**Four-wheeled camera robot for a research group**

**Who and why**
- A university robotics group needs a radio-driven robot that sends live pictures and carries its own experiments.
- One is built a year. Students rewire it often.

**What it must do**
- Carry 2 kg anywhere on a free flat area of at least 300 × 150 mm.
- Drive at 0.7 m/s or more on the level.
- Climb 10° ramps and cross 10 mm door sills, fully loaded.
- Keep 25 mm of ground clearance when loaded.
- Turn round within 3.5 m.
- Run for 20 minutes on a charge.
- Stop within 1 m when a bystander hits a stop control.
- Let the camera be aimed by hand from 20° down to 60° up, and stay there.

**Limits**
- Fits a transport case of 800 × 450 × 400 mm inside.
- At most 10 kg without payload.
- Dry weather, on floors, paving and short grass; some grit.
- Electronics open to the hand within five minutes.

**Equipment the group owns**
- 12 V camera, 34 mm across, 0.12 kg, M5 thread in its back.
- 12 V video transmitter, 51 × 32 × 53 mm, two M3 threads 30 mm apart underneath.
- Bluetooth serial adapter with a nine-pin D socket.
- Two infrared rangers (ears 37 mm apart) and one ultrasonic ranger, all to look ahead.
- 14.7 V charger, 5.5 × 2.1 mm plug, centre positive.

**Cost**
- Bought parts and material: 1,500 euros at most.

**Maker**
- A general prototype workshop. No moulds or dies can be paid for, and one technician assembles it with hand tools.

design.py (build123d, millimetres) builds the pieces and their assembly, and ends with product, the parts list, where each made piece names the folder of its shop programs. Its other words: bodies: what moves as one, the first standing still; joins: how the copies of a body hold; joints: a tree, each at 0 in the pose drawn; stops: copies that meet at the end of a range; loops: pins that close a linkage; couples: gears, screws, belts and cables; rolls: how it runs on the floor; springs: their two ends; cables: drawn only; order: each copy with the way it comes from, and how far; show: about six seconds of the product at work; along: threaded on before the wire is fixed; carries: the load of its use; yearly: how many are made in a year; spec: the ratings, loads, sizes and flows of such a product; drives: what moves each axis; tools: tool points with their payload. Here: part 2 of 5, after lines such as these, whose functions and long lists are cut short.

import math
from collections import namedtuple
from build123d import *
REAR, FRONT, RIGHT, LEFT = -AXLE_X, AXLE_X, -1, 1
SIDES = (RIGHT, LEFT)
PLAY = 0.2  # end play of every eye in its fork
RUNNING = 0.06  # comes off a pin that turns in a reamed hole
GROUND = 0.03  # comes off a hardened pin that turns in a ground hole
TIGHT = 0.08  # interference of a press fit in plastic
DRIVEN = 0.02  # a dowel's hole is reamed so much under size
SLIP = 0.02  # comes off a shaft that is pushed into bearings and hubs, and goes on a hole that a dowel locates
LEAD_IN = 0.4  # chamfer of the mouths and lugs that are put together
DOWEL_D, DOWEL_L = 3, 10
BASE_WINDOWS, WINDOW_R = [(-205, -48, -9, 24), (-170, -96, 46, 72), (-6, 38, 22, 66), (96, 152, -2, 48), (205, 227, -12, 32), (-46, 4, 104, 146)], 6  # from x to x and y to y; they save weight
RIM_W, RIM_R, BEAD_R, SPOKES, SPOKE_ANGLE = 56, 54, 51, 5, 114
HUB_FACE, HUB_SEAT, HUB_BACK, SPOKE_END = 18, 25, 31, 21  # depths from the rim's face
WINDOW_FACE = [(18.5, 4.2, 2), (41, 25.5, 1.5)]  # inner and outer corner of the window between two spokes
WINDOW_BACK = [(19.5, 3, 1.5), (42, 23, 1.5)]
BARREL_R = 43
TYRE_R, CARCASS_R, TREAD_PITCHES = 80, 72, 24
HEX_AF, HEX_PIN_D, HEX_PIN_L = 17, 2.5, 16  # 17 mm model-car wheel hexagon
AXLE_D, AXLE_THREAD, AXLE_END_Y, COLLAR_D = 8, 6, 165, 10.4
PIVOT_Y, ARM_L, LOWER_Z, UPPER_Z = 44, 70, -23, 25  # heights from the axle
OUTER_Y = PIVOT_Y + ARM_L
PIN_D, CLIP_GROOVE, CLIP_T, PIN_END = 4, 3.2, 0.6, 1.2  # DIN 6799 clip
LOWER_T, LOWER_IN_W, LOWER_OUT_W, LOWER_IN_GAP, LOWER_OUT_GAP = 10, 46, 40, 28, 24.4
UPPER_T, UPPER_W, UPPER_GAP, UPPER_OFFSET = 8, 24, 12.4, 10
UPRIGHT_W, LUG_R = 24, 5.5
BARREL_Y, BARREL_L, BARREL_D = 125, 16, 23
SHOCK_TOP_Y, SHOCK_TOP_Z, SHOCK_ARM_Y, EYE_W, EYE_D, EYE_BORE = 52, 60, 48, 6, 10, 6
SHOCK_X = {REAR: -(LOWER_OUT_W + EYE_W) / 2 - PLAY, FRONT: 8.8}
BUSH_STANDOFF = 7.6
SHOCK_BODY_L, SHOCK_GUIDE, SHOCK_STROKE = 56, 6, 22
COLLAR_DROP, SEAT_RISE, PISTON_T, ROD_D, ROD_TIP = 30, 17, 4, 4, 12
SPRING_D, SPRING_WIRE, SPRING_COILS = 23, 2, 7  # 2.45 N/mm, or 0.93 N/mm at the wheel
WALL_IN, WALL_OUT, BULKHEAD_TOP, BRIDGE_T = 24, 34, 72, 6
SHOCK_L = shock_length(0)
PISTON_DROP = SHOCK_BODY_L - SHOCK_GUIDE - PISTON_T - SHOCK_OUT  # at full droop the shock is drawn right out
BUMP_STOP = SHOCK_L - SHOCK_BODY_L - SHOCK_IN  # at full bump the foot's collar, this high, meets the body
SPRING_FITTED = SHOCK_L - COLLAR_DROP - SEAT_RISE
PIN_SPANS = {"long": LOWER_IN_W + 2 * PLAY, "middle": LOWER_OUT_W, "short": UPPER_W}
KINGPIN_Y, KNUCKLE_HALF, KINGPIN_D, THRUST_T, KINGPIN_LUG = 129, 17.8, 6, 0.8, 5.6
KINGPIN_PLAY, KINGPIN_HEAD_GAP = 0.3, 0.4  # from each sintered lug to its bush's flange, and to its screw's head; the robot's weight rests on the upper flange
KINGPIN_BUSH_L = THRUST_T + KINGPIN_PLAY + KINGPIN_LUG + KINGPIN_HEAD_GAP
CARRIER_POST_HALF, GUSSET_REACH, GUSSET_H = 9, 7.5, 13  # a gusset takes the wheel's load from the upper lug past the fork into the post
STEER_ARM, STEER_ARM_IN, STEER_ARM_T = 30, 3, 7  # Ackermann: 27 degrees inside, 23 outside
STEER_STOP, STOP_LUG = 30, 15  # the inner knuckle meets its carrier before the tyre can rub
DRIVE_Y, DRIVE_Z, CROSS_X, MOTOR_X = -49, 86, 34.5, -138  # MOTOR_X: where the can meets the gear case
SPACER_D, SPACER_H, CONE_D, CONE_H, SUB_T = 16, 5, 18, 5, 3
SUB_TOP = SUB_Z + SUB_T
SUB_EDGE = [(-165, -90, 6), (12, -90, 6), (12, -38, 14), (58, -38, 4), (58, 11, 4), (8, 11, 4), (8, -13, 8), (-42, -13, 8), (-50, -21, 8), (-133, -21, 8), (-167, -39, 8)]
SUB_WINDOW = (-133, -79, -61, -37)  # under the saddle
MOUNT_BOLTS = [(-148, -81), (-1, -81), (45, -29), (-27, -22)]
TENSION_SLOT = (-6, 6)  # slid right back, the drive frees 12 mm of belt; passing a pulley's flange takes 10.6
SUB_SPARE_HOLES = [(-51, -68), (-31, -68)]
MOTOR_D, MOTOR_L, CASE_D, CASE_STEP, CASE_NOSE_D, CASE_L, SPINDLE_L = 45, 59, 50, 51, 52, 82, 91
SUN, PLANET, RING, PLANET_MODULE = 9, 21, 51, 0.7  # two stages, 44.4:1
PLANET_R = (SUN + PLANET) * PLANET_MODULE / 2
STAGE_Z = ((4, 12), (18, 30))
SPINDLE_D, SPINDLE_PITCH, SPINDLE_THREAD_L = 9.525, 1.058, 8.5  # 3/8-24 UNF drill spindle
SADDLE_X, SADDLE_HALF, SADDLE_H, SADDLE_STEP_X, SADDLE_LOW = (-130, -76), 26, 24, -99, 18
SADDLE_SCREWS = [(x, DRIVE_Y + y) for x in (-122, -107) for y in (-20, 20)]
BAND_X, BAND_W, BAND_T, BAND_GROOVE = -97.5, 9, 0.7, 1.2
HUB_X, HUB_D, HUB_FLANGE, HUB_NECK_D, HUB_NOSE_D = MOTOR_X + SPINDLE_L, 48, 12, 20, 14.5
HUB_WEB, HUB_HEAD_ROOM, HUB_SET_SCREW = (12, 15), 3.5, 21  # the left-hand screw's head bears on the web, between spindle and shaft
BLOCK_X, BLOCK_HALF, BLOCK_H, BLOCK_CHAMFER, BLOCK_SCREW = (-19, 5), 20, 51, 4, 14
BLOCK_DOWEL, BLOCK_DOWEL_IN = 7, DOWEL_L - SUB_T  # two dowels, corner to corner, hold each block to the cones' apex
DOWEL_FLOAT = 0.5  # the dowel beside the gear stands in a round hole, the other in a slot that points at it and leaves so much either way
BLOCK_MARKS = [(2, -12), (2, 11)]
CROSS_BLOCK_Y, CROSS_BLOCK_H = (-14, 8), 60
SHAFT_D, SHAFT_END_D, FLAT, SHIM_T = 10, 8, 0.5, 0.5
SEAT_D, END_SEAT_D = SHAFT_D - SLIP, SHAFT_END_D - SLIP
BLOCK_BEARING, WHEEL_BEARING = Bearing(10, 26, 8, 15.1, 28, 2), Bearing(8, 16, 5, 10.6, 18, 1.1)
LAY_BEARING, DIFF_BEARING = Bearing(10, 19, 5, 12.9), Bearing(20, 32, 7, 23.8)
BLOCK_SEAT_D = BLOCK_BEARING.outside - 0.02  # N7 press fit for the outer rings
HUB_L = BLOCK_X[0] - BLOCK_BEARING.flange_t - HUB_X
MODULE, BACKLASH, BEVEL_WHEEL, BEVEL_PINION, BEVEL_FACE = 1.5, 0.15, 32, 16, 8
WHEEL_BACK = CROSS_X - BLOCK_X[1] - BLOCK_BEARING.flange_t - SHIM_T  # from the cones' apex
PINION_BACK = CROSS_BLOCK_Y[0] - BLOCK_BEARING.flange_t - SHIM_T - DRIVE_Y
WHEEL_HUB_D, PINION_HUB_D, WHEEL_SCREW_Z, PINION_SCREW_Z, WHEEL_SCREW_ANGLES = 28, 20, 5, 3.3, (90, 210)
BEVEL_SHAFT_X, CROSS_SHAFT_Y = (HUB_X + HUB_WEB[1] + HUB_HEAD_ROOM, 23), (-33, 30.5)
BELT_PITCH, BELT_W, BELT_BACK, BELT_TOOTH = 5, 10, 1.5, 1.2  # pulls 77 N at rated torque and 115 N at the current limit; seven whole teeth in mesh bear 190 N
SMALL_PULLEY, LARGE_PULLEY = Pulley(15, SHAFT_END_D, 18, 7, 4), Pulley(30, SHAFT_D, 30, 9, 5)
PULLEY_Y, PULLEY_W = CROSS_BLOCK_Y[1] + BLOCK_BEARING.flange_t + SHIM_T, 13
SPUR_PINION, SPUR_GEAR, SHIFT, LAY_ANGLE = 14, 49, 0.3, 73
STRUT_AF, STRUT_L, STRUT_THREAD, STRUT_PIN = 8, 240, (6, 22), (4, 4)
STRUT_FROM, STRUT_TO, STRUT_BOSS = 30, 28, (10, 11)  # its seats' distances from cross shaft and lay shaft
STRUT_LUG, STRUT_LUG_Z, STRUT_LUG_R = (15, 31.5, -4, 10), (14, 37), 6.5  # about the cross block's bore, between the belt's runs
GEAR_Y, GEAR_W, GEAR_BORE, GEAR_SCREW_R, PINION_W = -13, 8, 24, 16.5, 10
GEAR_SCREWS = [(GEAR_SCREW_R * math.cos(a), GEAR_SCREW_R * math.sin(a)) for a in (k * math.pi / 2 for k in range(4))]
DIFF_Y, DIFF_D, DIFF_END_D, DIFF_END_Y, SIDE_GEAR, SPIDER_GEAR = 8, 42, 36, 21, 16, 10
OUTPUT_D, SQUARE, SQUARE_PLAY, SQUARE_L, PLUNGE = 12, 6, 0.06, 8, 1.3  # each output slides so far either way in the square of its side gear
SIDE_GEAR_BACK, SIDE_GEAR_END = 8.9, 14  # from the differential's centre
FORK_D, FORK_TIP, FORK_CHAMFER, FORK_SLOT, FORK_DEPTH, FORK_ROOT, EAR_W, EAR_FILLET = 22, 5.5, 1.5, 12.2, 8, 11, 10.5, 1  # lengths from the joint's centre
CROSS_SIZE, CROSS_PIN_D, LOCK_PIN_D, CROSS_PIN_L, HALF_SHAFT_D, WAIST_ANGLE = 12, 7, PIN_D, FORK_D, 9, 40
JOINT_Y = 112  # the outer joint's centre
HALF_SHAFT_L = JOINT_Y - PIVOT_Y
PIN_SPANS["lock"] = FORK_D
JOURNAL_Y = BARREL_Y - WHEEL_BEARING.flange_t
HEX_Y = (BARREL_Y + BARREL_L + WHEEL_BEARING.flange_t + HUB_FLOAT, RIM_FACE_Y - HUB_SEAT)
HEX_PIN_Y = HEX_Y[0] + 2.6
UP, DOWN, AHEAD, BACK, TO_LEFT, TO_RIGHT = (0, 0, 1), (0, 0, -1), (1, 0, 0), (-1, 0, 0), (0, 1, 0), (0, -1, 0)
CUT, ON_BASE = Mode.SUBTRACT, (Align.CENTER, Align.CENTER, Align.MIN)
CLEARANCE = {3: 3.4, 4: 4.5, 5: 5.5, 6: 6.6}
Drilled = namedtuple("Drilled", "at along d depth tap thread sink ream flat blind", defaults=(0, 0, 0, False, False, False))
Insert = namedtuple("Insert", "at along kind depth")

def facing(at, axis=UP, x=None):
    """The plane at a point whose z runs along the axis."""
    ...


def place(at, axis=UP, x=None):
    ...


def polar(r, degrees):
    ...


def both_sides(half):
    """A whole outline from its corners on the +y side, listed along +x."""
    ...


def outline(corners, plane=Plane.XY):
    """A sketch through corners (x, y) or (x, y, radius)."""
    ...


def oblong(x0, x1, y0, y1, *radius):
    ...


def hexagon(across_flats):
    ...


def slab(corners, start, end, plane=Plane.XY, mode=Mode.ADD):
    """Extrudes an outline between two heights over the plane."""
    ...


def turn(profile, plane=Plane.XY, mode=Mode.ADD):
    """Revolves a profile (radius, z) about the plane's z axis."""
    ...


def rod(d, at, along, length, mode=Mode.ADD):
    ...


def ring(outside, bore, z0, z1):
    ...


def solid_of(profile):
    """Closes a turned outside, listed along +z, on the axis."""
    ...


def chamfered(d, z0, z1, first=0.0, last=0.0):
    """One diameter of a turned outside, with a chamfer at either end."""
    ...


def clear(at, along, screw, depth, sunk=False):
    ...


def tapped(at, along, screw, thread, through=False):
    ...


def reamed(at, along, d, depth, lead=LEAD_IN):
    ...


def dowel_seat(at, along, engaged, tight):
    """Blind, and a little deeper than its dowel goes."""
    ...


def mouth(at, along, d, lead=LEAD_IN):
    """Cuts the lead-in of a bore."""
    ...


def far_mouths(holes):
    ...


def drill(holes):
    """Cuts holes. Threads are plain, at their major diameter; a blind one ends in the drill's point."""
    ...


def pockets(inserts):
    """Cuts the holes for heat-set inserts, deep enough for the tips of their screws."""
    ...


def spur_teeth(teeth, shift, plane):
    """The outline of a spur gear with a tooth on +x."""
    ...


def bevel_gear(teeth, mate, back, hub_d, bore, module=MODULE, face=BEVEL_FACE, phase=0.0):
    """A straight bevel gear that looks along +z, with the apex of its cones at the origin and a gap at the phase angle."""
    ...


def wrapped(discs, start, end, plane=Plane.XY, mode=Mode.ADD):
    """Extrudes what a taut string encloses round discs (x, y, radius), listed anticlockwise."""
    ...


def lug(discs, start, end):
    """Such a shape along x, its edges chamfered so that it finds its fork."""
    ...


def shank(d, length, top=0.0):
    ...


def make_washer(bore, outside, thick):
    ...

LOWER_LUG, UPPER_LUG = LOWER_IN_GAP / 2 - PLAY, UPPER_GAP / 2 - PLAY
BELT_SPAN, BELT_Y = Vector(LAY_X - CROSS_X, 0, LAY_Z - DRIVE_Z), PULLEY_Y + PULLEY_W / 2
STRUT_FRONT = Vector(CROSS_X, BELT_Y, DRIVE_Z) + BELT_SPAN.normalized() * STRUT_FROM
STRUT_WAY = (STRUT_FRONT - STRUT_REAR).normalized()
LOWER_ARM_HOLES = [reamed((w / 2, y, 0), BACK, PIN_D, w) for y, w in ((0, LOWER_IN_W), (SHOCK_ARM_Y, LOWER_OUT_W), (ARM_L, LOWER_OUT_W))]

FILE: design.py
def make_lower_wishbone():
    inner, outer, half = LOWER_IN_W / 2, LOWER_OUT_W / 2, LOWER_T / 2
    with BuildPart() as arm:
        wrapped([(0, 0, half), (ARM_L, 0, half)], -inner, inner, Plane.YZ)
        for way in SIDES:
            slab([(way * inner, 8), (way * outer, 32), (way * outer, ARM_L + half), (way * inner, ARM_L + half)], -half, half, mode=CUT)
            slab([(way * 16, 12.5, 2), (way * 14, 33, 2), (way * 3.5, 12.5, 2)], -half, half, mode=CUT)
        slab([(0, 16, 2), (10.5, 36.5, 2), (-10.5, 36.5, 2)], -half, half, mode=CUT)
        slab(oblong(-LOWER_IN_GAP / 2, LOWER_IN_GAP / 2, -10, 8, 2), -half, half, mode=CUT)
        slab(oblong(-LOWER_OUT_GAP / 2, LOWER_OUT_GAP / 2, ARM_L - 10, ARM_L + 10, 2), -half, half, mode=CUT)
        slab(oblong(SHOCK_X[FRONT] - EYE_W / 2 - PLAY, SHOCK_X[FRONT] + EYE_W / 2 + PLAY, SHOCK_ARM_Y - 8.5, SHOCK_ARM_Y + 7, 1), -half, half, mode=CUT)
        drill(LOWER_ARM_HOLES)
        far_mouths(LOWER_ARM_HOLES)
    return arm.part


UPPER_ARM_HOLES = [reamed((UPPER_W / 2 - UPPER_OFFSET, 0, 0), BACK, PIN_D, UPPER_W), reamed((UPPER_LUG, ARM_L, 0), BACK, PIN_D, 2 * UPPER_LUG)]


def make_upper_wishbone():
    """Swept to one side of the shock."""
    back, ahead, half = -UPPER_OFFSET - UPPER_W / 2, -UPPER_OFFSET + UPPER_W / 2, UPPER_T / 2
    eye = Axis((0, ARM_L, 0), AHEAD)
    with BuildPart() as arm:
        wrapped([(0, 0, half), (ARM_L, 0, half)], back, UPPER_LUG, Plane.YZ)
        slab([(back, -half), (ahead, -half), (ahead, 9, 6), (-5, 18, 8), (-5, 38, 14), (UPPER_LUG, 56, 10), (UPPER_LUG, ARM_L + half), (-UPPER_LUG, ARM_L + half), (-UPPER_LUG, 60, 6), (-17, 42, 20), (back, 9, 20)], -half, half, mode=Mode.INTERSECT)
        slab(oblong(-UPPER_OFFSET - UPPER_GAP / 2, -UPPER_OFFSET + UPPER_GAP / 2, -10, 7, 2), -half, half, mode=CUT)
        wrapped([(-12.5, 16, 3), (-11, 36, 2)], -half, half, mode=CUT)
        for way in SIDES:  # lead-in round the outer eye
            revolve(outline([(way * (UPPER_LUG - LEAD_IN - 0.1), ARM_L + half + 0.1), (way * (UPPER_LUG + 0.1), ARM_L + half + 0.1), (way * (UPPER_LUG + 0.1), ARM_L + half - LEAD_IN - 0.1)]).rotate(eye, -90), eye, 180, mode=CUT)
        drill(UPPER_ARM_HOLES)
        far_mouths(UPPER_ARM_HOLES)
    return arm.part


PIVOT_HOLES = [reamed((UPRIGHT_W / 2, 0, z), BACK, PIN_D, UPRIGHT_W) for z in (LOWER_Z, UPPER_Z)]
UPRIGHT_HOLES = PIVOT_HOLES + [reamed((0, BARREL_Y + BARREL_L - OUTER_Y, 0), TO_RIGHT, WHEEL_BEARING.outside - TIGHT, BARREL_L)]


def upper_fork(deep):
    slab(oblong(-10, 5.5, UPPER_Z - deep, UPPER_Z + 10), -UPPER_GAP / 2, UPPER_GAP / 2, Plane.YZ, CUT)


def make_upright():
    near, far = BARREL_Y - OUTER_Y, BARREL_Y + BARREL_L - OUTER_Y
    with BuildPart() as upright:
        add(lug([(0, LOWER_Z, LUG_R), (far - 4, -8, 4), (far - 4, 8, 4), (0, UPPER_Z, LUG_R)], -UPRIGHT_W / 2, UPRIGHT_W / 2))
        slab([(-10, -16), (near, -13, 2), (near, 13, 2), (-10, 17)], -UPRIGHT_W / 2, UPRIGHT_W / 2, Plane.YZ, CUT)
        rod(BARREL_D, (0, near, 0), TO_LEFT, BARREL_L)
        upper_fork(5.5)
        drill(UPRIGHT_HOLES)
        far_mouths(UPRIGHT_HOLES)
    return upright.part


LUG_Z = KNUCKLE_HALF + THRUST_T + KINGPIN_PLAY
CARRIER_HOLES = PIVOT_HOLES + [reamed((0, KINGPIN_Y - OUTER_Y, LUG_Z + KINGPIN_LUG), DOWN, KINGPIN_D, 2 * (LUG_Z + KINGPIN_LUG))]


STEER_ARM_EDGE = [(-STEER_ARM, -STEER_ARM_IN, 4.5), (-6, 3.5, 7)]


def make_hub_carrier():
    """It has a steering stop on both edges, and so serves either side."""
    kingpin, half = KINGPIN_Y - OUTER_Y, STEER_ARM_T / 2
    at_stop = [(Vector(x, y).rotate(Axis.Z, STEER_STOP), r) for x, y, r in STEER_ARM_EDGE]
    with BuildPart() as carrier:
        slab(oblong(-STOP_LUG, STOP_LUG, -6.5, 2, 1), -half, half)
        for way in SIDES:
            wrapped([(way * at.X, kingpin + at.Y, r) for at, r in at_stop], -half, half, mode=CUT)
        slab(oblong(-CARRIER_POST_HALF, CARRIER_POST_HALF, -6.5, 2, 2), LOWER_Z, UPPER_Z - 3)
        for z, low in ((LOWER_Z, -LUG_Z - KINGPIN_LUG), (UPPER_Z, LUG_Z)):
            turn(solid_of(chamfered(2 * LUG_R, 0, UPRIGHT_W, LEAD_IN, LEAD_IN)), facing((-UPRIGHT_W / 2, 0, z), AHEAD))
            wrapped([(-9, 0, 3), (9, 0, 3), (0, kingpin, 6.5)], low, low + KINGPIN_LUG)
        slab([(0, LUG_Z - GUSSET_H), (GUSSET_REACH, LUG_Z), (0, LUG_Z)], -CARRIER_POST_HALF, CARRIER_POST_HALF, Plane.YZ)
        upper_fork(7)
        drill(CARRIER_HOLES)
        far_mouths(CARRIER_HOLES)
        for way in SIDES:
            mouth((0, kingpin, way * LUG_Z), (0, 0, way), KINGPIN_D)
    return carrier.part


KNUCKLE_HOLES = [reamed((0, BARREL_Y + BARREL_L - KINGPIN_Y, 0), TO_RIGHT, WHEEL_BEARING.outside - TIGHT, BARREL_L)]
KINGPIN_INSERTS = [Insert((0, 0, way * KNUCKLE_HALF), (0, 0, -way), "Short", 7.5) for way in SIDES]


def steering_insert(side):
    """It goes in from the face that lies below, under the ball."""
    return Insert((-STEER_ARM, -STEER_ARM_IN, -side * STEER_ARM_T / 2), (0, 0, side), "Small", STEER_ARM_T)


def make_knuckle():
    """About its kingpin; turned over, it serves the other side."""
    near = BARREL_Y - KINGPIN_Y
    with BuildPart() as knuckle:
        rod(BARREL_D, (0, near, 0), TO_LEFT, BARREL_L)
        rod(13, (0, 0, -KNUCKLE_HALF), UP, 2 * KNUCKLE_HALF)
        wrapped(STEER_ARM_EDGE, -STEER_ARM_T / 2, STEER_ARM_T / 2)
        rod(WHEEL_BEARING.flange + 2, (0, near, 0), TO_RIGHT, 5, CUT)
        drill(KNUCKLE_HOLES)
        far_mouths(KNUCKLE_HOLES)
        pockets([*KINGPIN_INSERTS, steering_insert(LEFT)])
    return knuckle.part


KINGPIN_PROFILE = chamfered(9, 0, THRUST_T) + chamfered(KINGPIN_D - RUNNING, THRUST_T, KINGPIN_BUSH_L, last=0.2)
SHOCK_BUSH_L = BUSH_STANDOFF + EYE_W + 2 * PLAY
SHOCK_BUSH_PROFILE = chamfered(9, 0, BUSH_STANDOFF, first=0.3) + chamfered(EYE_BORE - RUNNING, BUSH_STANDOFF, SHOCK_BUSH_L, last=0.2)
BUSH_BORE = 4.1


def make_sleeve(profile, bore):
    with BuildPart() as sleeve:
        turn([(bore / 2, profile[0][1]), *profile, (bore / 2, profile[-1][1])])
    return sleeve.part


def pin_seat(size):
    """From the middle of a hinge pin to its clips."""
    return PIN_SPANS[size] / 2 + PLAY / 2


def pin_length(size):
    return 2 * (pin_seat(size) + CLIP_T + 0.05 + PIN_END)


def make_hinge_pin(size, play=RUNNING):
    half = pin_length(size) / 2
    with BuildPart() as pin:
        turn(solid_of(chamfered(PIN_D - play, -half, half, 0.3, 0.3)))
        for way in SIDES:
            turn(ring(PIN_D, CLIP_GROOVE, way * pin_seat(size), way * (half - PIN_END)), mode=CUT)
    return pin.part


def make_shock_body():
    """About its eye."""
    with BuildPart() as body:
        turn(solid_of([(5, -SHOCK_BODY_L), (8, 2 - SHOCK_BODY_L), (8, -COLLAR_DROP - 3), (9, -COLLAR_DROP - 3), (9, -COLLAR_DROP), (11.5, -COLLAR_DROP), (11.5, -27), (8, -27), (8, -16), (10, -16), (10, -8, 1.5), (4, -6)]))
        slab(hexagon(16.5), -23, -16, Plane.XY.rotated((0, 0, 30)))  # spanner flats under the cap
        slab(oblong(-EYE_W / 2, EYE_W / 2, -3.5, 3.5), -7, 0)
        rod(EYE_D, (-EYE_W / 2, 0, 0), AHEAD, EYE_W)
        rod(EYE_BORE, (-EYE_W / 2, 0, 0), AHEAD, EYE_W, CUT)
        rod(12, (0, 0, SHOCK_GUIDE - SHOCK_BODY_L), UP, SHOCK_STROKE + PISTON_T, CUT)
        rod(ROD_D + RUNNING, (0, 0, -PISTON_DROP), DOWN, 20, CUT)
    return body.part


def make_shock_rod():
    """About the foot's eye."""
    top = SHOCK_L - PISTON_DROP
    with BuildPart() as piston:
        turn(solid_of(chamfered(ROD_D, ROD_TIP, top - PISTON_T, first=0.4) + chamfered(12 - RUNNING, top - PISTON_T, top)))
    return piston.part


FOOT_INSERTS = [Insert((0, 0, SEAT_RISE + 3), DOWN, "Long", 9.2)]


def make_shock_foot():
    """Its collar is the bump stop: the drive joints bend 12.4 degrees of the 16 that they could."""
    with BuildPart() as foot:
        wrapped([(0, 0, EYE_D / 2), (0, 10, 3.5)], -EYE_W / 2, EYE_W / 2, Plane.YZ)
        turn(solid_of([(2.8, 8), (5, 12), (5, SEAT_RISE - 2), (11.5, SEAT_RISE - 2), (11.5, SEAT_RISE), *chamfered(18, SEAT_RISE, SEAT_RISE + 3, last=0.6)]))
        turn(ring(12, 6.5, SEAT_RISE + 3, BUMP_STOP))
        rod(PIN_D + PLAY, (EYE_W / 2, 0, 0), BACK, EYE_W, CUT)
        for way in SIDES:
            mouth((way * EYE_W / 2, 0, 0), (-way, 0, 0), PIN_D + PLAY)
        pockets(FOOT_INSERTS)
    return foot.part


def make_spring():
    with BuildPart() as spring:
        turn(ring(SPRING_D, SPRING_D - 2 * SPRING_WIRE, 0, SPRING_FITTED))
    return spring.part


# ---------------------------------------------------------------- wheels: z runs outward
def make_rim():
    well = BARREL_R + 2.5
    with BuildPart() as rim:
        turn([(0, -HUB_FACE), (19, -HUB_FACE), (BARREL_R, -SPOKE_END), (BARREL_R, -HUB_BACK), (0, -HUB_BACK)])
        for k in range(SPOKES):
            turned = lambda corners, z: outline(both_sides(corners), Plane.XY.offset(z).rotated((0, 0, (k + 0.5) * 360 / SPOKES)))
            loft([turned(WINDOW_FACE, -HUB_FACE), turned(WINDOW_BACK, -HUB_BACK)], ruled=True, mode=CUT)
        turn([(BEAD_R, 0, 0.6), (RIM_R, 0, 0.6), (RIM_R, -2), (BEAD_R, -2), (BEAD_R, -9), (well, -20), (well, -36), (BEAD_R, -47), (BEAD_R, 2 - RIM_W), (RIM_R - 1, 2 - RIM_W), (RIM_R - 1, -RIM_W),
              (BEAD_R - 2.5, -RIM_W), (BEAD_R - 2.5, -47.5, 6), (BARREL_R - 0.5, -36, 6), (BARREL_R - 0.5, -19, 6), (BEAD_R - 2.5, -8.5, 6), (BEAD_R - 2, -1.5)])
        rod(17, (0, 0, -HUB_FACE), UP, 0.5)
        slab(hexagon(HEX_AF + 0.3), -HUB_BACK, -HUB_SEAT, Plane.XY.rotated((0, 0, 30)), CUT)
        rod(AXLE_THREAD + 0.3, (0, 0, 0), DOWN, HUB_SEAT, CUT)
    return rim.part


def mirrored(half):
    """A whole tyre section from its corners on the +z side."""
    return half + [(r, -z, *radius) for r, z, *radius in half[::-1]]


TYRE_ROOM = mirrored([(BEAD_R, 20), (56, 24.5, 2), (66, 24.5, 5), (CARCASS_R - 3, 10, 20)])


def make_tyre():
    """About its middle plane; the shoulder on +z has arches, the other only spikes."""
    half = RIM_W / 2
    with BuildPart() as spike:
        with Locations(place((CARCASS_R - 8, 0, 0), AHEAD)):
            Cone(4, 2.7, TYRE_R - CARCASS_R + 7.9, align=ON_BASE)
    with BuildPart() as block:
        slab([(CARCASS_R - 2, -3.6), (TYRE_R - 0.1, -2.4), (TYRE_R - 0.1, 2.4), (CARCASS_R - 2, 3.6)], -4, 4)
    with BuildPart() as arch:
        slab([(-9, 26), (-7, 19.5, 4), (7, 19.5, 4), (9, 26), (5.5, 26), (4.5, 23, 1.5), (-4.5, 23, 1.5), (-5.5, 26)], CARCASS_R - 8, TYRE_R - 3, Plane.YZ)
    with BuildPart() as tyre:
        turn(mirrored([(BEAD_R, half - 2), (RIM_R + 0.1, half - 2), (RIM_R + 0.1, half - 0.8), (60, half, 20), (CARCASS_R - 3, half - 1, 6), (CARCASS_R, 9, 40)]))
        with PolarLocations(0, TREAD_PITCHES):
            with Locations((-2, 0, 5.5 - half), (-0.5, 0, -11.5), (-0.5, 0, 11.5)):
                add(spike.part)
            add(block.part)
        with PolarLocations(0, TREAD_PITCHES // 2):
            with Locations((-2, 0, half - 5.5)):
                add(spike.part)
        with PolarLocations(0, TREAD_PITCHES // 2, 360 / TREAD_PITCHES):
            add(arch.part)
        turn(TYRE_ROOM, mode=CUT)
    return tyre.part


def make_tyre_insert():
    with BuildPart() as insert:
        turn(mirrored([(BEAD_R + 0.2, 19.5), (56, 24), (62, 24), (65.5, 20), (CARCASS_R - 3.5, 8)]))
    return insert.part


AXLE_COLLAR, AXLE_STEP, AXLE_END = JOURNAL_Y - JOINT_Y, HEX_Y[1] - 0.4 - JOINT_Y, AXLE_END_Y - JOINT_Y  # from the outer joint's centre
AXLE_PROFILE = [(COLLAR_D / 2, AXLE_COLLAR), *chamfered(AXLE_D - SLIP, AXLE_COLLAR, AXLE_STEP, last=0.3), *chamfered(AXLE_THREAD, AXLE_STEP, AXLE_END, last=0.7)]
FRONT_AXLE_PROFILE = [(COLLAR_D / 2 - 0.3, AXLE_COLLAR - 2), (COLLAR_D / 2, AXLE_COLLAR - 1.7), *AXLE_PROFILE]
REAR_AXLE_PROFILE = [*chamfered(FORK_D, -FORK_TIP, FORK_ROOT, FORK_CHAMFER, 0.3), (COLLAR_D / 2, FORK_ROOT), *AXLE_PROFILE]
AXLE_PIN_HOLE = reamed((0, AXLE_D / 2, HEX_PIN_Y - JOINT_Y), TO_RIGHT, HEX_PIN_D - DRIVEN, AXLE_D, 0.3)
FORK_HOLE = reamed((0, FORK_D / 2, 0), TO_RIGHT, LOCK_PIN_D, FORK_D, 0.3)


def fork(plane):
    """Leaves two ears on the plane's y axis, round a joint at its origin; the shaft runs on along +z."""
    size, wall = FORK_D / 2 + 1, FORK_SLOT / 2
    cheek = [(-FORK_TIP, wall + LEAD_IN), (LEAD_IN - FORK_TIP, wall), (FORK_DEPTH, wall, EAR_FILLET)]
    slab(both_sides(cheek), -size, size, Plane(plane.origin, plane.z_dir, -plane.x_dir), CUT)
    for way in SIDES:
        side = [(-FORK_TIP, way * EAR_W / 2), (FORK_DEPTH, way * EAR_W / 2, EAR_FILLET), (FORK_DEPTH, way * size), (-FORK_TIP, way * size)]
        slab(side, -size, size, Plane(plane.origin, plane.z_dir, plane.y_dir), CUT)


def make_front_axle():
    with BuildPart() as axle:
        turn(solid_of(FRONT_AXLE_PROFILE))
        drill([AXLE_PIN_HOLE])
    return axle.part


def make_rear_axle():
    with BuildPart() as axle:
        turn(solid_of(REAR_AXLE_PROFILE))
        fork(Plane.XY)
        drill([AXLE_PIN_HOLE, FORK_HOLE])
    return axle.part


HEX_L, HEX_NOSE = HEX_Y[1] - HEX_Y[0], 0.6
HEX_SLOT = (HEX_PIN_D + 0.1, HEX_PIN_Y + HEX_PIN_D / 2 + 0.3 - HEX_Y[0])
HEX_BORE = reamed((0, 0, 0), UP, AXLE_D, HEX_L, 0.3)


def make_wheel_hexagon():
    """Its slot drops over the axle's pin, which drives it; its nose clamps both inner rings and their spacer against the collar."""
    with BuildPart() as driver:
        slab(hexagon(HEX_AF), HEX_NOSE, HEX_L)
        rod(COLLAR_D, (0, 0, 0), UP, HEX_NOSE)
        drill([HEX_BORE])
        slab(oblong(-HEX_SLOT[0] / 2, HEX_SLOT[0] / 2, -HEX_AF, HEX_AF), 0, HEX_SLOT[1], mode=CUT)
    return driver.part


RING_SPACER_L, RING_SPACER_BORE, RING_SPACER_RIM = HEX_Y[0] - JOURNAL_Y - 2 * WHEEL_BEARING.width, AXLE_D + 0.1, (15, 3, 5)
RING_SPACER_PROFILE = [*chamfered(COLLAR_D, 0, RING_SPACER_RIM[1]), *chamfered(*RING_SPACER_RIM), *chamfered(COLLAR_D, RING_SPACER_RIM[2], RING_SPACER_L)]


def make_bearing_spacer():
    """It keeps the wheel nut's pull off the balls; its rim centres it in the barrel until the axle comes"""
    return make_sleeve(RING_SPACER_PROFILE, RING_SPACER_BORE)


WAIST = FORK_ROOT + (FORK_D - HALF_SHAFT_D) / 2 / math.tan(math.radians(WAIST_ANGLE))
HALF_SHAFT_PROFILE = [*chamfered(FORK_D, -FORK_TIP, FORK_ROOT, first=FORK_CHAMFER), *chamfered(HALF_SHAFT_D, WAIST, HALF_SHAFT_L - WAIST),
                      *chamfered(FORK_D, HALF_SHAFT_L - FORK_ROOT, HALF_SHAFT_L + FORK_TIP, last=FORK_CHAMFER)]
HALF_SHAFT_HOLES = [reamed((FORK_D / 2, 0, z), BACK, CROSS_PIN_D, FORK_D) for z in (0, HALF_SHAFT_L)]


def make_half_shaft():
    """Nearly as long between its joints as the wishbones; the sliding output takes up what they differ"""
    with BuildPart() as shaft:
        turn(solid_of(HALF_SHAFT_PROFILE))
        fork(facing((0, 0, 0), UP, TO_LEFT))
        fork(facing((0, 0, HALF_SHAFT_L), DOWN, TO_LEFT))
        drill(HALF_SHAFT_HOLES)
    return shaft.part


def cross_pin_profile(stock=0.0):
    return chamfered(CROSS_PIN_D - GROUND + stock, -CROSS_PIN_L / 2, CROSS_PIN_L / 2, 0.3 + stock / 2, 0.3 + stock / 2)

CROSS_HOLES = [reamed((CROSS_SIZE / 2, 0, 0), BACK, CROSS_PIN_D, CROSS_SIZE), reamed((0, CROSS_SIZE / 2, 0), TO_RIGHT, LOCK_PIN_D, CROSS_SIZE, 0.3)]
CROSS_PIN_HOLE = reamed((0, CROSS_PIN_D / 2, 0), TO_RIGHT, LOCK_PIN_D, CROSS_PIN_D, 0.3)
PIN_SLOT = 1  # wide and deep: it lies along the cross hole, and a blade turns the pin by it


def make_joint_block():
    with BuildPart() as block:
        Box(CROSS_SIZE, CROSS_SIZE, CROSS_SIZE)
        drill(CROSS_HOLES)
    return block.part


def make_joint_pin():
    with BuildPart() as pin:
        turn(solid_of(cross_pin_profile()))
        drill([CROSS_PIN_HOLE])
        slab(oblong(-PIN_SLOT / 2, PIN_SLOT / 2, -CROSS_PIN_D, CROSS_PIN_D), CROSS_PIN_L / 2 - PIN_SLOT, CROSS_PIN_L / 2, mode=CUT)
    return pin.part


def make_lock_pin():
    """The cross's second axis. It holds the joint pin, and a clip outside each ear holds it"""
    return make_hinge_pin("lock", GROUND)


# ---------------------------------------------------------------- final drive: z runs to the left, from the centre plane
def make_differential_case():
    hub, end = DIFF_BEARING.bore - SLIP, WALL_IN + DIFF_BEARING.width
    with BuildPart() as case:
        turn(solid_of([*chamfered(hub, -end, -WALL_IN, first=0.4), *chamfered(23, -WALL_IN, GEAR_Y), *chamfered(GEAR_BORE - SLIP, GEAR_Y, GEAR_Y + GEAR_W), *chamfered(DIFF_D, GEAR_Y + GEAR_W, DIFF_Y),
                       *chamfered(DIFF_END_D, DIFF_Y, DIFF_END_Y, last=2), *chamfered(23, DIFF_END_Y, WALL_IN), *chamfered(hub, WALL_IN, end, last=0.4)]))
        rod(OUTPUT_D, (0, 0, -end), UP, 2 * end, CUT)
        rod(23, (0, 0, DIFF_Y - 9), UP, 18, CUT)
        for way in SIDES:
            rod(9, (0, way * 10.6, DIFF_Y), (0, way, 0), 2)
        rod(3, (0, -12, DIFF_Y), TO_LEFT, 24)
        drill([tapped((*at, GEAR_Y + GEAR_W), UP, 4, 10) for at in GEAR_SCREWS])
    return case.part


def make_side_gear():
    """About the differential's centre, z running outward to its square socket."""
    gear = bevel_gear(SIDE_GEAR, SPIDER_GEAR, SIDE_GEAR_BACK, 13, 0, module=1, face=3, phase=90)
    with BuildPart() as side_gear:
        add(gear, rotation=(180, 0, 0))
        turn(solid_of(chamfered(OUTPUT_D - RUNNING, SIDE_GEAR_BACK, SIDE_GEAR_END)))
        slab(oblong(-SQUARE / 2, SQUARE / 2, -SQUARE / 2, SQUARE / 2), SIDE_GEAR_END - SQUARE_L, SIDE_GEAR_END, mode=CUT)
    return side_gear.part


OUTPUT_SHOULDER = SIDE_GEAR_END + PLUNGE
OUTPUT_TIP, OUTPUT_SQUARE = OUTPUT_SHOULDER - SQUARE_L + 0.3, oblong(*[way * (SQUARE - SQUARE_PLAY) / 2 for way in SIDES * 2])


def output_joint(side):
    return PIVOT_Y - side * DIFF_Y


def output_profile(side):
    joint = output_joint(side)
    return [*chamfered(AXLE_D, OUTPUT_TIP, OUTPUT_SHOULDER, first=1.2), *chamfered(OUTPUT_D - RUNNING, OUTPUT_SHOULDER, joint - FORK_ROOT, first=LEAD_IN), *chamfered(FORK_D, joint - FORK_ROOT, joint + FORK_TIP, 0.3, FORK_CHAMFER)]


def output_hole(side):
    return FORK_HOLE._replace(at=(0, FORK_D / 2, output_joint(side)))


def make_differential_output(side):
    """It plugs into the side gear, and runs in the case; z runs outward to its fork"""
    with BuildPart() as corners:
        rod(OUTPUT_D, (0, 0, OUTPUT_TIP), UP, OUTPUT_SHOULDER - OUTPUT_TIP)
        slab(OUTPUT_SQUARE, OUTPUT_TIP, OUTPUT_SHOULDER, mode=CUT)
    with BuildPart() as output:
        turn(solid_of(output_profile(side)))
        add(corners.part, mode=CUT)
        fork(facing((0, 0, output_joint(side)), DOWN))
        drill([output_hole(side)])
    return output.part


def make_spider_gear():
    return bevel_gear(SPIDER_GEAR, SIDE_GEAR, 10.5, 6.4, 3 + RUNNING, module=1, face=3, phase=180 / SPIDER_GEAR)


RECESS_D, RECESS_DEPTH, RECESS_FILLET = (44, 60), 5, 1  # leaves a web between rim and hub, on the differential's side
GEAR_HOLES = [clear((*at, GEAR_W), DOWN, 4, GEAR_W) for at in GEAR_SCREWS]


def make_spur_gear():
    with BuildPart() as gear:
        extrude(spur_teeth(SPUR_GEAR, -SHIFT, Plane.XY), GEAR_W)
        rod(GEAR_BORE, (0, 0, 0), UP, GEAR_W, CUT)
        mouth((0, 0, GEAR_W), DOWN, GEAR_BORE)
        turn(oblong(RECESS_D[0] / 2, RECESS_D[1] / 2, GEAR_W - RECESS_DEPTH, 2 * GEAR_W, RECESS_FILLET), mode=CUT)
        drill(GEAR_HOLES)
    return gear.part


PINION_Y = GEAR_Y + (GEAR_W - PINION_W) / 2
LAY_HUB_D, LAY_NOSE = 18, (12.5, 0.6)  # the nose bears on the inner ring only
LAY_END, LAY_COLLAR_D, LAY_COLLAR = 30, 14, (PINION_Y + PINION_W, PULLEY_Y - LARGE_PULLEY.hub_l)
LAY_HUB_PROFILE = [*chamfered(LAY_NOSE[0], -WALL_IN, LAY_NOSE[1] - WALL_IN), *chamfered(LAY_HUB_D, LAY_NOSE[1] - WALL_IN, PINION_Y)]
LAY_FLATS = [(SEAT_D, (PINION_Y - WALL_IN) / 2), (SEAT_D, PULLEY_Y - LARGE_PULLEY.hub_l / 2)]
LAY_SET_HOLE = tapped((0, LAY_HUB_D / 2, LAY_FLATS[0][1]), TO_RIGHT, 5, LAY_HUB_D / 2 - 2, through=True)
FLAT_L, CENTRE_HOLE = 6, 3


def flats(seats):
    """A flat on +y for each set screw: the shaft's diameter there, and its place along z."""
    for d, z in seats:
        slab(oblong(-d / 2, d / 2, d / 2 - FLAT, d / 2), z - FLAT_L / 2, z + FLAT_L / 2, mode=CUT)


def centre_hole(z):
    turn([(0, z), (CENTRE_HOLE / 2, z), (0, z + CENTRE_HOLE / 2)], mode=CUT)


def lay_profile(stock=0.0):
    return [*chamfered(SEAT_D + stock, -LAY_END, LAY_COLLAR[0], first=0.6), *chamfered(LAY_COLLAR_D, *LAY_COLLAR, 0.3, 0.3), *chamfered(SEAT_D + stock, LAY_COLLAR[1], LAY_END, last=0.6)]


def make_lay_shaft():
    """Pinion and pulley go on from either end, against its collar."""
    with BuildPart() as shaft:
        turn(solid_of(lay_profile()))
        centre_hole(-LAY_END)
        flats(LAY_FLATS)
    return shaft.part


def make_lay_pinion():
    with BuildPart() as pinion:
        turn(solid_of(LAY_HUB_PROFILE))
        extrude(spur_teeth(SPUR_PINION, SHIFT, Plane.XY.offset(PINION_Y)), PINION_W)
        rod(SHAFT_D, (0, 0, -WALL_IN), UP, WALL_IN, CUT)
        mouth((0, 0, PINION_Y + PINION_W), DOWN, SHAFT_D)
        drill([LAY_SET_HOLE])
    return pinion.part


def pulley_radius(teeth):
    """Over the teeth of an AT5 pulley."""
    return teeth * BELT_PITCH / math.pi / 2 - 0.61


def make_pulley(teeth, bore, hub_d, hub_l, screw):
    """Its hub lies below z = 0, with a set screw on +y."""
    r = pulley_radius(teeth)
    with BuildPart() as groove:
        slab([(r - BELT_TOOTH, -1.3), (r + 0.1, -1.9), (r + 0.1, 1.9), (r - BELT_TOOTH, 1.3)], 1, PULLEY_W - 1)
    with BuildPart() as pulley:
        turn(solid_of([*chamfered(hub_d, -hub_l, 0, first=0.4), *chamfered(2 * r + 4.5, 0, 1), *chamfered(2 * r, 1, PULLEY_W - 1), *chamfered(2 * r + 4.5, PULLEY_W - 1, PULLEY_W)]))
        with PolarLocations(0, teeth):
            add(groove.part, mode=CUT)
        rod(bore, (0, 0, -hub_l), UP, hub_l + PULLEY_W, CUT)
        rod(screw, (0, 0, -hub_l / 2), TO_LEFT, hub_d, CUT)
    return pulley.part


def make_belt():
    """From the small pulley along +x to the large one. The teeth that lie in the pulleys are left out"""
    span, small, large = BELT_SPAN.length, pulley_radius(SMALL_PULLEY.teeth), pulley_radius(LARGE_PULLEY.teeth)
    slope = math.degrees(math.asin((large - small) / span))
    with BuildPart() as tooth:
        slab([(-1.85, 0.1), (-1.25, -BELT_TOOTH), (1.25, -BELT_TOOTH), (1.85, 0.1)], -BELT_W / 2, BELT_W / 2)
    with BuildPart() as belt:
        wrapped([(0, 0, small + BELT_BACK), (span, 0, large + BELT_BACK)], -BELT_W / 2, BELT_W / 2)
        wrapped([(0, 0, small), (span, 0, large)], -BELT_W / 2, BELT_W / 2, mode=CUT)
        run = [Rot(0, 0, slope) * Pos(s, small) for s in range(7, int(span) - 9, BELT_PITCH)]
        with Locations(*run, *[Rot(180, 0, 0) * at for at in run]):
            add(tooth.part)
    return belt.part


STRUT_PIN_PROFILE = chamfered(STRUT_PIN[0], -STRUT_PIN[1], 0, first=0.5)
STRUT_THREAD_PROFILE = chamfered(STRUT_THREAD[0], STRUT_L - STRUT_THREAD[1], STRUT_L, last=0.7)


def make_belt_strut():
    """About its shoulder, which bears on the bulkhead; a spanner turns it anywhere along its hexagon"""
    with BuildPart() as strut:
        slab(hexagon(STRUT_AF), 0, STRUT_L - STRUT_THREAD[1])
        turn(solid_of(STRUT_PIN_PROFILE))
        turn(solid_of(STRUT_THREAD_PROFILE))
    return strut.part


# ---------------------------------------------------------------- bevel stage
BLOCK_MID, CROSS_BLOCK_MID = sum(BLOCK_X) / 2, sum(CROSS_BLOCK_Y) / 2
BLOCK_FEET = [(BLOCK_MID, DRIVE_Y + way * BLOCK_SCREW) for way in SIDES] + [(CROSS_X + way * BLOCK_SCREW, CROSS_BLOCK_MID) for way in SIDES]
SUB_HOLES = [clear((*at, 0), UP, 5, SUB_T) for at in BLOCK_FEET + SADDLE_SCREWS] + [Drilled((*at, 0), UP, 3, SUB_T) for at in SUB_SPARE_HOLES]
BLOCK_DOWELS = [(BLOCK_MID + way * BLOCK_DOWEL, DRIVE_Y + way * BLOCK_SCREW) for way in SIDES] + [(CROSS_X - way * BLOCK_SCREW, CROSS_BLOCK_MID + way * BLOCK_DOWEL) for way in SIDES]
DOWEL_PAIRS = [(Vector(BLOCK_DOWELS[near]), Vector(BLOCK_DOWELS[far])) for near, far in ((1, 0), (2, 3))]
SUB_REAMED = [reamed(tuple(near), UP, DOWEL_D + SLIP, SUB_T) for near, _ in DOWEL_PAIRS]
DOWEL_SLOTS = [[(end.X, end.Y, (DOWEL_D + SLIP) / 2) for end in (far + (far - near).normalized() * way * DOWEL_FLOAT for way in SIDES)] for near, far in DOWEL_PAIRS]
SUB_SLOTS = [[(x + end, y, CLEARANCE[6] / 2) for end in TENSION_SLOT] for x, y in MOUNT_BOLTS]


def make_sub_plate():
    with BuildPart() as plate:
        slab(SUB_EDGE, 0, SUB_T)
        slab(oblong(*SUB_WINDOW, WINDOW_R), 0, SUB_T, mode=CUT)
        for slot in SUB_SLOTS:
            wrapped(slot, 0, SUB_T, mode=CUT)
        drill(SUB_HOLES + SUB_REAMED)
        for slot in DOWEL_SLOTS:
            wrapped(slot, 0, SUB_T, mode=CUT)
            chamfer(plate.edges(Select.LAST).group_by(Axis.Z)[0], LEAD_IN)
    return plate.part


SPACER_PROFILE = chamfered(SPACER_D, 0, SPACER_H, 0.3, 0.3)
CONE_PROFILE = chamfered(CONE_D, 0, CONE_H, 0.3, 1)


def make_cone_washer():
    with BuildPart() as washer:
        turn(solid_of(CONE_PROFILE))
        drill([clear((0, 0, CONE_H), DOWN, 6, CONE_H, sunk=True)])
    return washer.part


AXIS_H = DRIVE_Z - SUB_TOP
BORE_CHAMFER = 0.3
BLOCK_T, CROSS_BLOCK_T = BLOCK_X[1] - BLOCK_X[0], CROSS_BLOCK_Y[1] - CROSS_BLOCK_Y[0]


def block_edge(high):
    top = high - AXIS_H
    return [(-BLOCK_HALF, -AXIS_H), (BLOCK_HALF, -AXIS_H), (BLOCK_HALF, top - BLOCK_CHAMFER), (BLOCK_HALF - BLOCK_CHAMFER, top), (BLOCK_CHAMFER - BLOCK_HALF, top), (-BLOCK_HALF, top - BLOCK_CHAMFER)]


def block_holes(thick):
    dowels = [dowel_seat((way * BLOCK_SCREW, -AXIS_H, thick / 2 + way * BLOCK_DOWEL), TO_LEFT, BLOCK_DOWEL_IN, DRIVEN) for way in SIDES]
    return [tapped((way * BLOCK_SCREW, -AXIS_H, thick / 2), TO_LEFT, 5, 11) for way in SIDES] + dowels


BLOCK_SPOTS = [Drilled((x, BLOCK_H - AXIS_H, BLOCK_T / 2 + z), TO_RIGHT, 2, 1, flat=True) for z, x in BLOCK_MARKS]


def make_bearing_block(high, thick, spots=()):
    """About its bore, which runs along z; y is up."""
    r = BLOCK_SEAT_D / 2
    with BuildPart() as block:
        slab(block_edge(high), 0, thick)
        turn(solid_of([(r + BORE_CHAMFER, 0), (r, BORE_CHAMFER), (r, thick - BORE_CHAMFER), (r + BORE_CHAMFER, thick)]), mode=CUT)
        drill([*block_holes(thick), *spots])
    return block.part


CROSS_BLOCK_FACE = facing((CROSS_X, CROSS_BLOCK_Y[0], DRIVE_Z), TO_LEFT, BACK)
LUG_SEAT, LUG_BEYOND = (CROSS_BLOCK_FACE.to_local_coords(STRUT_FRONT + STRUT_WAY * s) for s in (0, 1))
LUG_HOLE = tapped(LUG_SEAT, LUG_BEYOND - LUG_SEAT, STRUT_THREAD[0], STRUT_FROM - STRUT_LUG[0] + 0.5, through=True)
LUG_ROOT = [(BLOCK_HALF, STRUT_LUG[2], STRUT_LUG_R), *oblong(*STRUT_LUG)[1:3], (BLOCK_HALF, STRUT_LUG[3], STRUT_LUG_R)]
CROSS_BLOCK_EDGE = block_edge(CROSS_BLOCK_H)[:2] + LUG_ROOT + block_edge(CROSS_BLOCK_H)[2:]


def make_cross_block():
    """Its lug takes the thread of the belt's strut, and is faced square to it for the lock nut."""
    plain = make_bearing_block(CROSS_BLOCK_H, CROSS_BLOCK_T)
    with BuildPart() as block:
        slab(CROSS_BLOCK_EDGE, STRUT_LUG_Z[0], CROSS_BLOCK_T)
        slab(block_edge(CROSS_BLOCK_H), 0, CROSS_BLOCK_T, mode=CUT)
        add(plain)
        slab(oblong(*STRUT_LUG), CROSS_BLOCK_T, STRUT_LUG_Z[1])
        rod(2 * STRUT_FROM, LUG_HOLE.at, -LUG_HOLE.along, 5, CUT)
        drill([LUG_HOLE])
    return block.part


SADDLE_L = SADDLE_X[1] - SADDLE_X[0]
SADDLE_RELIEF = MOTOR_X + CASE_STEP - 1 - SADDLE_X[0]
SADDLE_HOLES = [tapped((y - DRIVE_Y, -AXIS_H, x - SADDLE_X[0]), TO_LEFT, 5, 8.5) for x, y in SADDLE_SCREWS]
SADDLE_GROOVE = (BAND_X - 0.5 - SADDLE_X[0], BAND_X + BAND_W + 0.5 - SADDLE_X[0])


def make_saddle():
    """About the motor's axis, which runs along z; y is up. It takes its place from the gear case, and is screwed down last."""
    with BuildPart() as saddle:
        slab(oblong(-SADDLE_HALF, SADDLE_HALF, -AXIS_H, SADDLE_H - AXIS_H), 0, SADDLE_STEP_X - SADDLE_X[0])
        slab(oblong(-SADDLE_HALF, SADDLE_HALF, -AXIS_H, SADDLE_LOW - AXIS_H), 0, SADDLE_L)
        rod(CASE_D, (0, 0, 0), UP, SADDLE_L, CUT)
        rod(CASE_NOSE_D + 1, (0, 0, SADDLE_RELIEF), UP, SADDLE_L, CUT)
        slab(oblong(-SADDLE_HALF, SADDLE_HALF, -AXIS_H, BAND_GROOVE - AXIS_H), *SADDLE_GROOVE, mode=CUT)
        drill(SADDLE_HOLES)
    return saddle.part


def band_loop(grow):
    """As drawn tight round gear case and saddle."""
    half, r = SADDLE_HALF - 0.02, 0.03 + grow
    under, shoulder = BAND_GROOVE - AXIS_H + 0.02, SADDLE_LOW - AXIS_H
    return [(-half, under, r), (half, under, r), (half, shoulder, r), (0, 0, CASE_D / 2 + grow), (-half, shoulder, r)]


def make_clamp_band():
    with BuildPart() as band:
        wrapped(band_loop(BAND_T), 0, BAND_W)
        wrapped(band_loop(0), 0, BAND_W, mode=CUT)
        with Locations((0, 0, BAND_W / 2)), PolarLocations(CASE_D / 2 + BAND_T, 5, 124, 25):
            Box(0.6, 1, BAND_W - 3, mode=CUT)  # the thread that the worm pulls on
    return band.part


def make_clamp_worm():
    """The hose clamp's screw in its housing."""
    lock = facing((0, 0, 0), UP, (*polar(1, 12), 0))
    with BuildPart() as clamp:
        slab(oblong(-8, 8, CASE_D / 2 - 2, CASE_D / 2 + 2.5, 1), -1, BAND_W + 1, lock)
        turn(solid_of([(3.2, -14), (3.5, -13.5), (3.5, -9), (4.6, -9), (4.6, 8, 1), (3, 8)]), facing(lock.from_local_coords((0, CASE_D / 2 + 4.8, BAND_W / 2)), lock.x_dir, UP))
        slab(oblong(-14, -12.5, CASE_D / 2, CASE_D / 2 + 10), BAND_W / 2 - 0.5, BAND_W / 2 + 0.5, lock, CUT)
        wrapped(band_loop(BAND_T), -1, BAND_W + 1, mode=CUT)
    return clamp.part


HUB_PROFILE = [*chamfered(HUB_D, 0, HUB_FLANGE, 0.5, 0.5), (HUB_NECK_D / 2, HUB_FLANGE), (HUB_NECK_D / 2, HUB_L - 0.8), *chamfered(HUB_NOSE_D, HUB_L - 0.8, HUB_L)]
HUB_THREAD = Drilled((0, 0, 0), UP, 8.5, HUB_WEB[0], SPINDLE_D, HUB_WEB[0] - 1.7)
HUB_SET_HOLE = tapped((0, HUB_NECK_D / 2, HUB_SET_SCREW), TO_RIGHT, 5, HUB_NECK_D / 2 - 2, through=True)


def make_flanged_hub():
    """Screwed onto the spindle, and locked through its web by the left-hand screw."""
    with BuildPart() as hub:
        turn(solid_of(HUB_PROFILE))
        rod(SPINDLE_D, (0, 0, 0), UP, HUB_THREAD.thread, CUT)
        rod(HUB_THREAD.d, (0, 0, 0), UP, HUB_WEB[0], CUT)
        rod(CLEARANCE[5], (0, 0, 0), UP, HUB_L, CUT)
        rod(SHAFT_D, (0, 0, HUB_WEB[1]), UP, HUB_L, CUT)
        mouth((0, 0, HUB_L), DOWN, SHAFT_D, BORE_CHAMFER)
        drill([HUB_SET_HOLE])
    return hub.part


BEVEL_SHAFT_PROFILE = chamfered(SEAT_D, *BEVEL_SHAFT_X, 0.4, 0.4)
BEVEL_SHAFT_FLATS = [(SEAT_D, HUB_X + HUB_SET_SCREW), (SEAT_D, CROSS_X - WHEEL_BACK + WHEEL_SCREW_Z)]
CROSS_JOURNAL = (CROSS_BLOCK_Y[0] - BLOCK_BEARING.flange_t, CROSS_BLOCK_Y[1] + BLOCK_BEARING.flange_t)
CROSS_SHAFT_PROFILE = [*chamfered(END_SEAT_D, CROSS_SHAFT_Y[0], CROSS_JOURNAL[0], first=0.4), *chamfered(SEAT_D, *CROSS_JOURNAL, 0.3, 0.3), *chamfered(END_SEAT_D, CROSS_JOURNAL[1], CROSS_SHAFT_Y[1], last=0.4)]
CROSS_SHAFT_FLATS = [(END_SEAT_D, DRIVE_Y + PINION_BACK - PINION_SCREW_Z), (END_SEAT_D, PULLEY_Y + PULLEY_W + SMALL_PULLEY.hub_l / 2)]


def make_bevel_shaft():
    with BuildPart() as shaft:
        turn(solid_of(BEVEL_SHAFT_PROFILE))
        flats(BEVEL_SHAFT_FLATS)
    return shaft.part


def make_cross_shaft():
    with BuildPart() as shaft:
        turn(solid_of(CROSS_SHAFT_PROFILE))
        centre_hole(CROSS_SHAFT_Y[0])
        flats(CROSS_SHAFT_FLATS)
    return shaft.part


def make_bevel_wheel():
    gear = bevel_gear(BEVEL_WHEEL, BEVEL_PINION, WHEEL_BACK, WHEEL_HUB_D, SHAFT_D)
    with BuildPart() as wheel:
        add(gear)
        for angle in WHEEL_SCREW_ANGLES:
            rod(5, (0, 0, WHEEL_SCREW_Z - WHEEL_BACK), (*polar(1, angle), 0), WHEEL_HUB_D / 2, CUT)
    return wheel.part


def make_bevel_pinion():
    gear = bevel_gear(BEVEL_PINION, BEVEL_WHEEL, PINION_BACK, PINION_HUB_D, SHAFT_END_D, phase=180 / BEVEL_PINION)
    with BuildPart() as pinion:
        add(gear)
        rod(4, (0, 0, PINION_SCREW_Z - PINION_BACK), TO_LEFT, PINION_HUB_D / 2, CUT)
    return pinion.part


# ---------------------------------------------------------------- drill gearmotor: z runs forward from the can's face, y is up
ROTOR_SHAFT_D, SPINDLE_JOURNAL_D, RING_D, BUSH_D, LOCK_SCREW_R = 5, 12, 44, 17, 19.6
RING_Z, BUSH_Z = (4, 34), (37, SPINDLE_L - 3)
LOCK_SCREWS = [polar(LOCK_SCREW_R, 45 + 90 * k) for k in range(4)]
BRUSH_TABS = [(-16, -10), (16, 10)]
TAB_END = -MOTOR_L - 17


def make_motor_can():
    r = MOTOR_D / 2
    with BuildPart() as can:
        turn([(r, -MOTOR_L - 6), (r, 0, 1.5), (ROTOR_SHAFT_D / 2 + 0.03, 0), (ROTOR_SHAFT_D / 2 + 0.03, -5), (7, -5), (7, -2), (r - 2, -2), (r - 2, -MOTOR_L - 6)])
        for way in SIDES:
            slab(oblong(way * 10, way * r, -9, 10), -MOTOR_L + 1, -MOTOR_L + 6, mode=CUT)  # fan vents
            slab(oblong(way * 10, way * r, -6, 6), -MOTOR_L - 6, -MOTOR_L - 1, mode=CUT)  # brush windows
            slab(oblong(way * 7, way * 15, 12, r), -6, -3, mode=CUT)
            slab(oblong(-4, 4, way * (r - 0.6), way * r), -48, -43, mode=CUT)  # magnet stops
        for k in range(9):  # the rolled can's dovetail seam
            slab(oblong(-r - 1, -r + 0.7, -3 + 2.5 * (k % 2), -2.6 + 2.5 * (k % 2)), -50 + 5 * k, -45 + 5 * k, mode=CUT)
            slab(oblong(-r - 1, -r + 0.7, -3, -0.1), -50.2 + 5 * k, -49.8 + 5 * k, mode=CUT)
        with Locations((0, 0, -MOTOR_L - 6)), PolarLocations(r - 1, 6, 15):
            Box(4, 3, 6, mode=CUT)  # notches where the can is staked over the cap
    return can.part


def make_magnet():
    with BuildPart() as magnet:
        turn(ring(MOTOR_D - 4, 34, -48, -10))
        slab([(0, 0), polar(60, 25), polar(60, 155)], -48, -10, mode=Mode.INTERSECT)
    return magnet.part


def make_brush_cap():
    r = MOTOR_D / 2 - 2
    with BuildPart() as cap:
        turn([(r, -MOTOR_L), (r, -MOTOR_L - 11, 2), (7, -MOTOR_L - 11), (6, -MOTOR_L - 15), (ROTOR_SHAFT_D / 2 + 0.03, -MOTOR_L - 15), (ROTOR_SHAFT_D / 2 + 0.03, -MOTOR_L - 9), (r - 1.5, -MOTOR_L - 9), (r - 1.5, -MOTOR_L)])
        for way in SIDES:
            slab(oblong(way * 10, way * r, -7, 7), -MOTOR_L - 11, -MOTOR_L - 1, mode=CUT)
            slab(oblong(way * 6.1, way * (r - 1), -3.5, 3.5), -MOTOR_L - 10, -MOTOR_L - 2)  # brush in its holder
            wrapped([(-5, way * 13, 2.2), (5, way * 13, 2.2)], -MOTOR_L - 11, -MOTOR_L - 9, mode=CUT)
            rod(2, (way * 16, -way * 9.5, -MOTOR_L - 9.5), DOWN, 8)  # post of the brush's spring
        for x, y in BRUSH_TABS:
            slab(oblong(x - 0.4, x + 0.4, y - 2.4, y + 2.4), TAB_END, -MOTOR_L - 9.5)
    return cap.part


def make_rotor():
    """Commutator, fan, windings, stack and sun pinion"""
    s = ROTOR_SHAFT_D
    with BuildPart() as rotor:
        turn(solid_of([*chamfered(s, -MOTOR_L - 18, -MOTOR_L - 8.5, first=0.4), *chamfered(12, -MOTOR_L - 8.5, -57), *chamfered(36, -57, -54), *chamfered(26, -54, -45), *chamfered(33, -45, -13), *chamfered(26, -13, -7, last=3),
                       *chamfered(9, -7, -5.1), *chamfered(s, -5.1, STAGE_Z[0][0]), *chamfered(SUN * PLANET_MODULE - 0.2, *STAGE_Z[0])]))
    return rotor.part


def make_gear_case():
    r, nose = CASE_D / 2, CASE_NOSE_D / 2
    with BuildPart() as case:
        turn([(4, 0), (r - 3, 0), (r - 3, 2.5), (r, 2.5), (r, CASE_STEP), (nose - 0.8, CASE_STEP), (nose - 0.8, CASE_STEP + 2), (nose, CASE_STEP + 2), (nose, 70, 40), (nose - 2, CASE_L, 1.5), (BUSH_D / 2, CASE_L),
              (BUSH_D / 2, BUSH_Z[0]), (17, BUSH_Z[0]), (17, RING_Z[1]), (RING_D / 2, RING_Z[1]), (RING_D / 2, RING_Z[0]), (20, RING_Z[0]), (20, 2), (4, 2)])
        turn(ring(44, 24, 48, CASE_L - 3), mode=CUT)  # the clutch spring's room, now empty
        for way in SIDES:
            slab(oblong(way * (r - 2.9), way * (r + 2), -4, 4, 1), 1, 9)  # lugs of the motor plate
            slab(oblong(way * (r - 1), way * r, -4, 3), 16, 36, mode=CUT)  # shift slot
            slab(oblong(way * 12, way * 18, nose - 6, nose), 62, 64.5, mode=CUT)
        with Locations(place((*polar(nose - 0.6, 112), 67), UP, (*polar(1, 112), 0))):
            Box(2.4, 2, 14)  # the rib that keys it in the drill's shell
        for at in LOCK_SCREWS:
            rod(5, (*at, RING_Z[1]), UP, 14, CUT)
    return case.part


def make_clutch_ring():
    with BuildPart() as nose:
        turn([(BUSH_D / 2, CASE_L), (22, CASE_L), (22, CASE_L + 3, 1), (19, CASE_L + 4), (19, BUSH_Z[1], 1), (BUSH_D / 2, BUSH_Z[1])])
    return nose.part


def make_shift_clip():
    r = CASE_D / 2
    with BuildPart() as clip:
        turn(ring(CASE_D + 1.6, CASE_D, 3, 39))
        slab([(-r - 1, 3), (4.5, 3), (4.5, 9.5), (-4, 9.5), (-4, 15), (4.5, 15), (4.5, 39), (-r - 1, 39)], -r - 1, r + 1, Plane.YZ, CUT)  # leaves the arms and their tongues
        slab([(r + 1, 6), (13, 6), (13, 14), (11, 15), (11, 39), (r + 1, 39)], -r - 1, r + 1, Plane.YZ, CUT)
        slab(oblong(-3, 3, r, r + 0.8), 3, 36)
        slab(oblong(-4, 4, r + 0.4, r + 3.5, 1), 11, 21)  # the slider's tab
    return clip.part


def make_ring_gear():
    return make_washer(RING * PLANET_MODULE + 0.2, RING_D - 0.1, RING_Z[1] - RING_Z[0])


def make_planet(stage):
    return make_washer(4, PLANET * PLANET_MODULE - 0.2, STAGE_Z[stage][1] - STAGE_Z[stage][0])


def planet_pins(stage):
    for k in range(3):
        rod(4, (*polar(PLANET_R, 120 * k), STAGE_Z[stage][0]), UP, STAGE_Z[stage][1] - STAGE_Z[stage][0] + 1)


def make_first_carrier():
    """With the second sun"""
    with BuildPart() as carrier:
        turn(solid_of([*chamfered(30, STAGE_Z[0][1] + 0.2, STAGE_Z[1][0] - 0.2), *chamfered(SUN * PLANET_MODULE - 0.2, STAGE_Z[1][0] - 0.2, STAGE_Z[1][1])]))
        planet_pins(0)
    return carrier.part


def make_spindle():
    """With the second carrier"""
    end = SPINDLE_L + SPINDLE_THREAD_L
    with BuildPart() as spindle:
        turn(solid_of([*chamfered(30, STAGE_Z[1][1] + 0.2, BUSH_Z[0] - 0.1), *chamfered(SPINDLE_JOURNAL_D - RUNNING, BUSH_Z[0] - 0.1, BUSH_Z[1] + 0.1), *chamfered(16, BUSH_Z[1] + 0.1, SPINDLE_L), *chamfered(SPINDLE_D, SPINDLE_L, end, last=0.7)]))
        planet_pins(1)
        rod(5, (0, 0, end), DOWN, 16, CUT)
    return spindle.part


def make_chuck_screw():
    with BuildPart() as screw:
        turn(solid_of(shank(5, 16) + chamfered(8.5, 0, 2.8, last=0.4)))
        slab(hexagon(3), 0.8, 2.8, mode=CUT)
    return screw.part
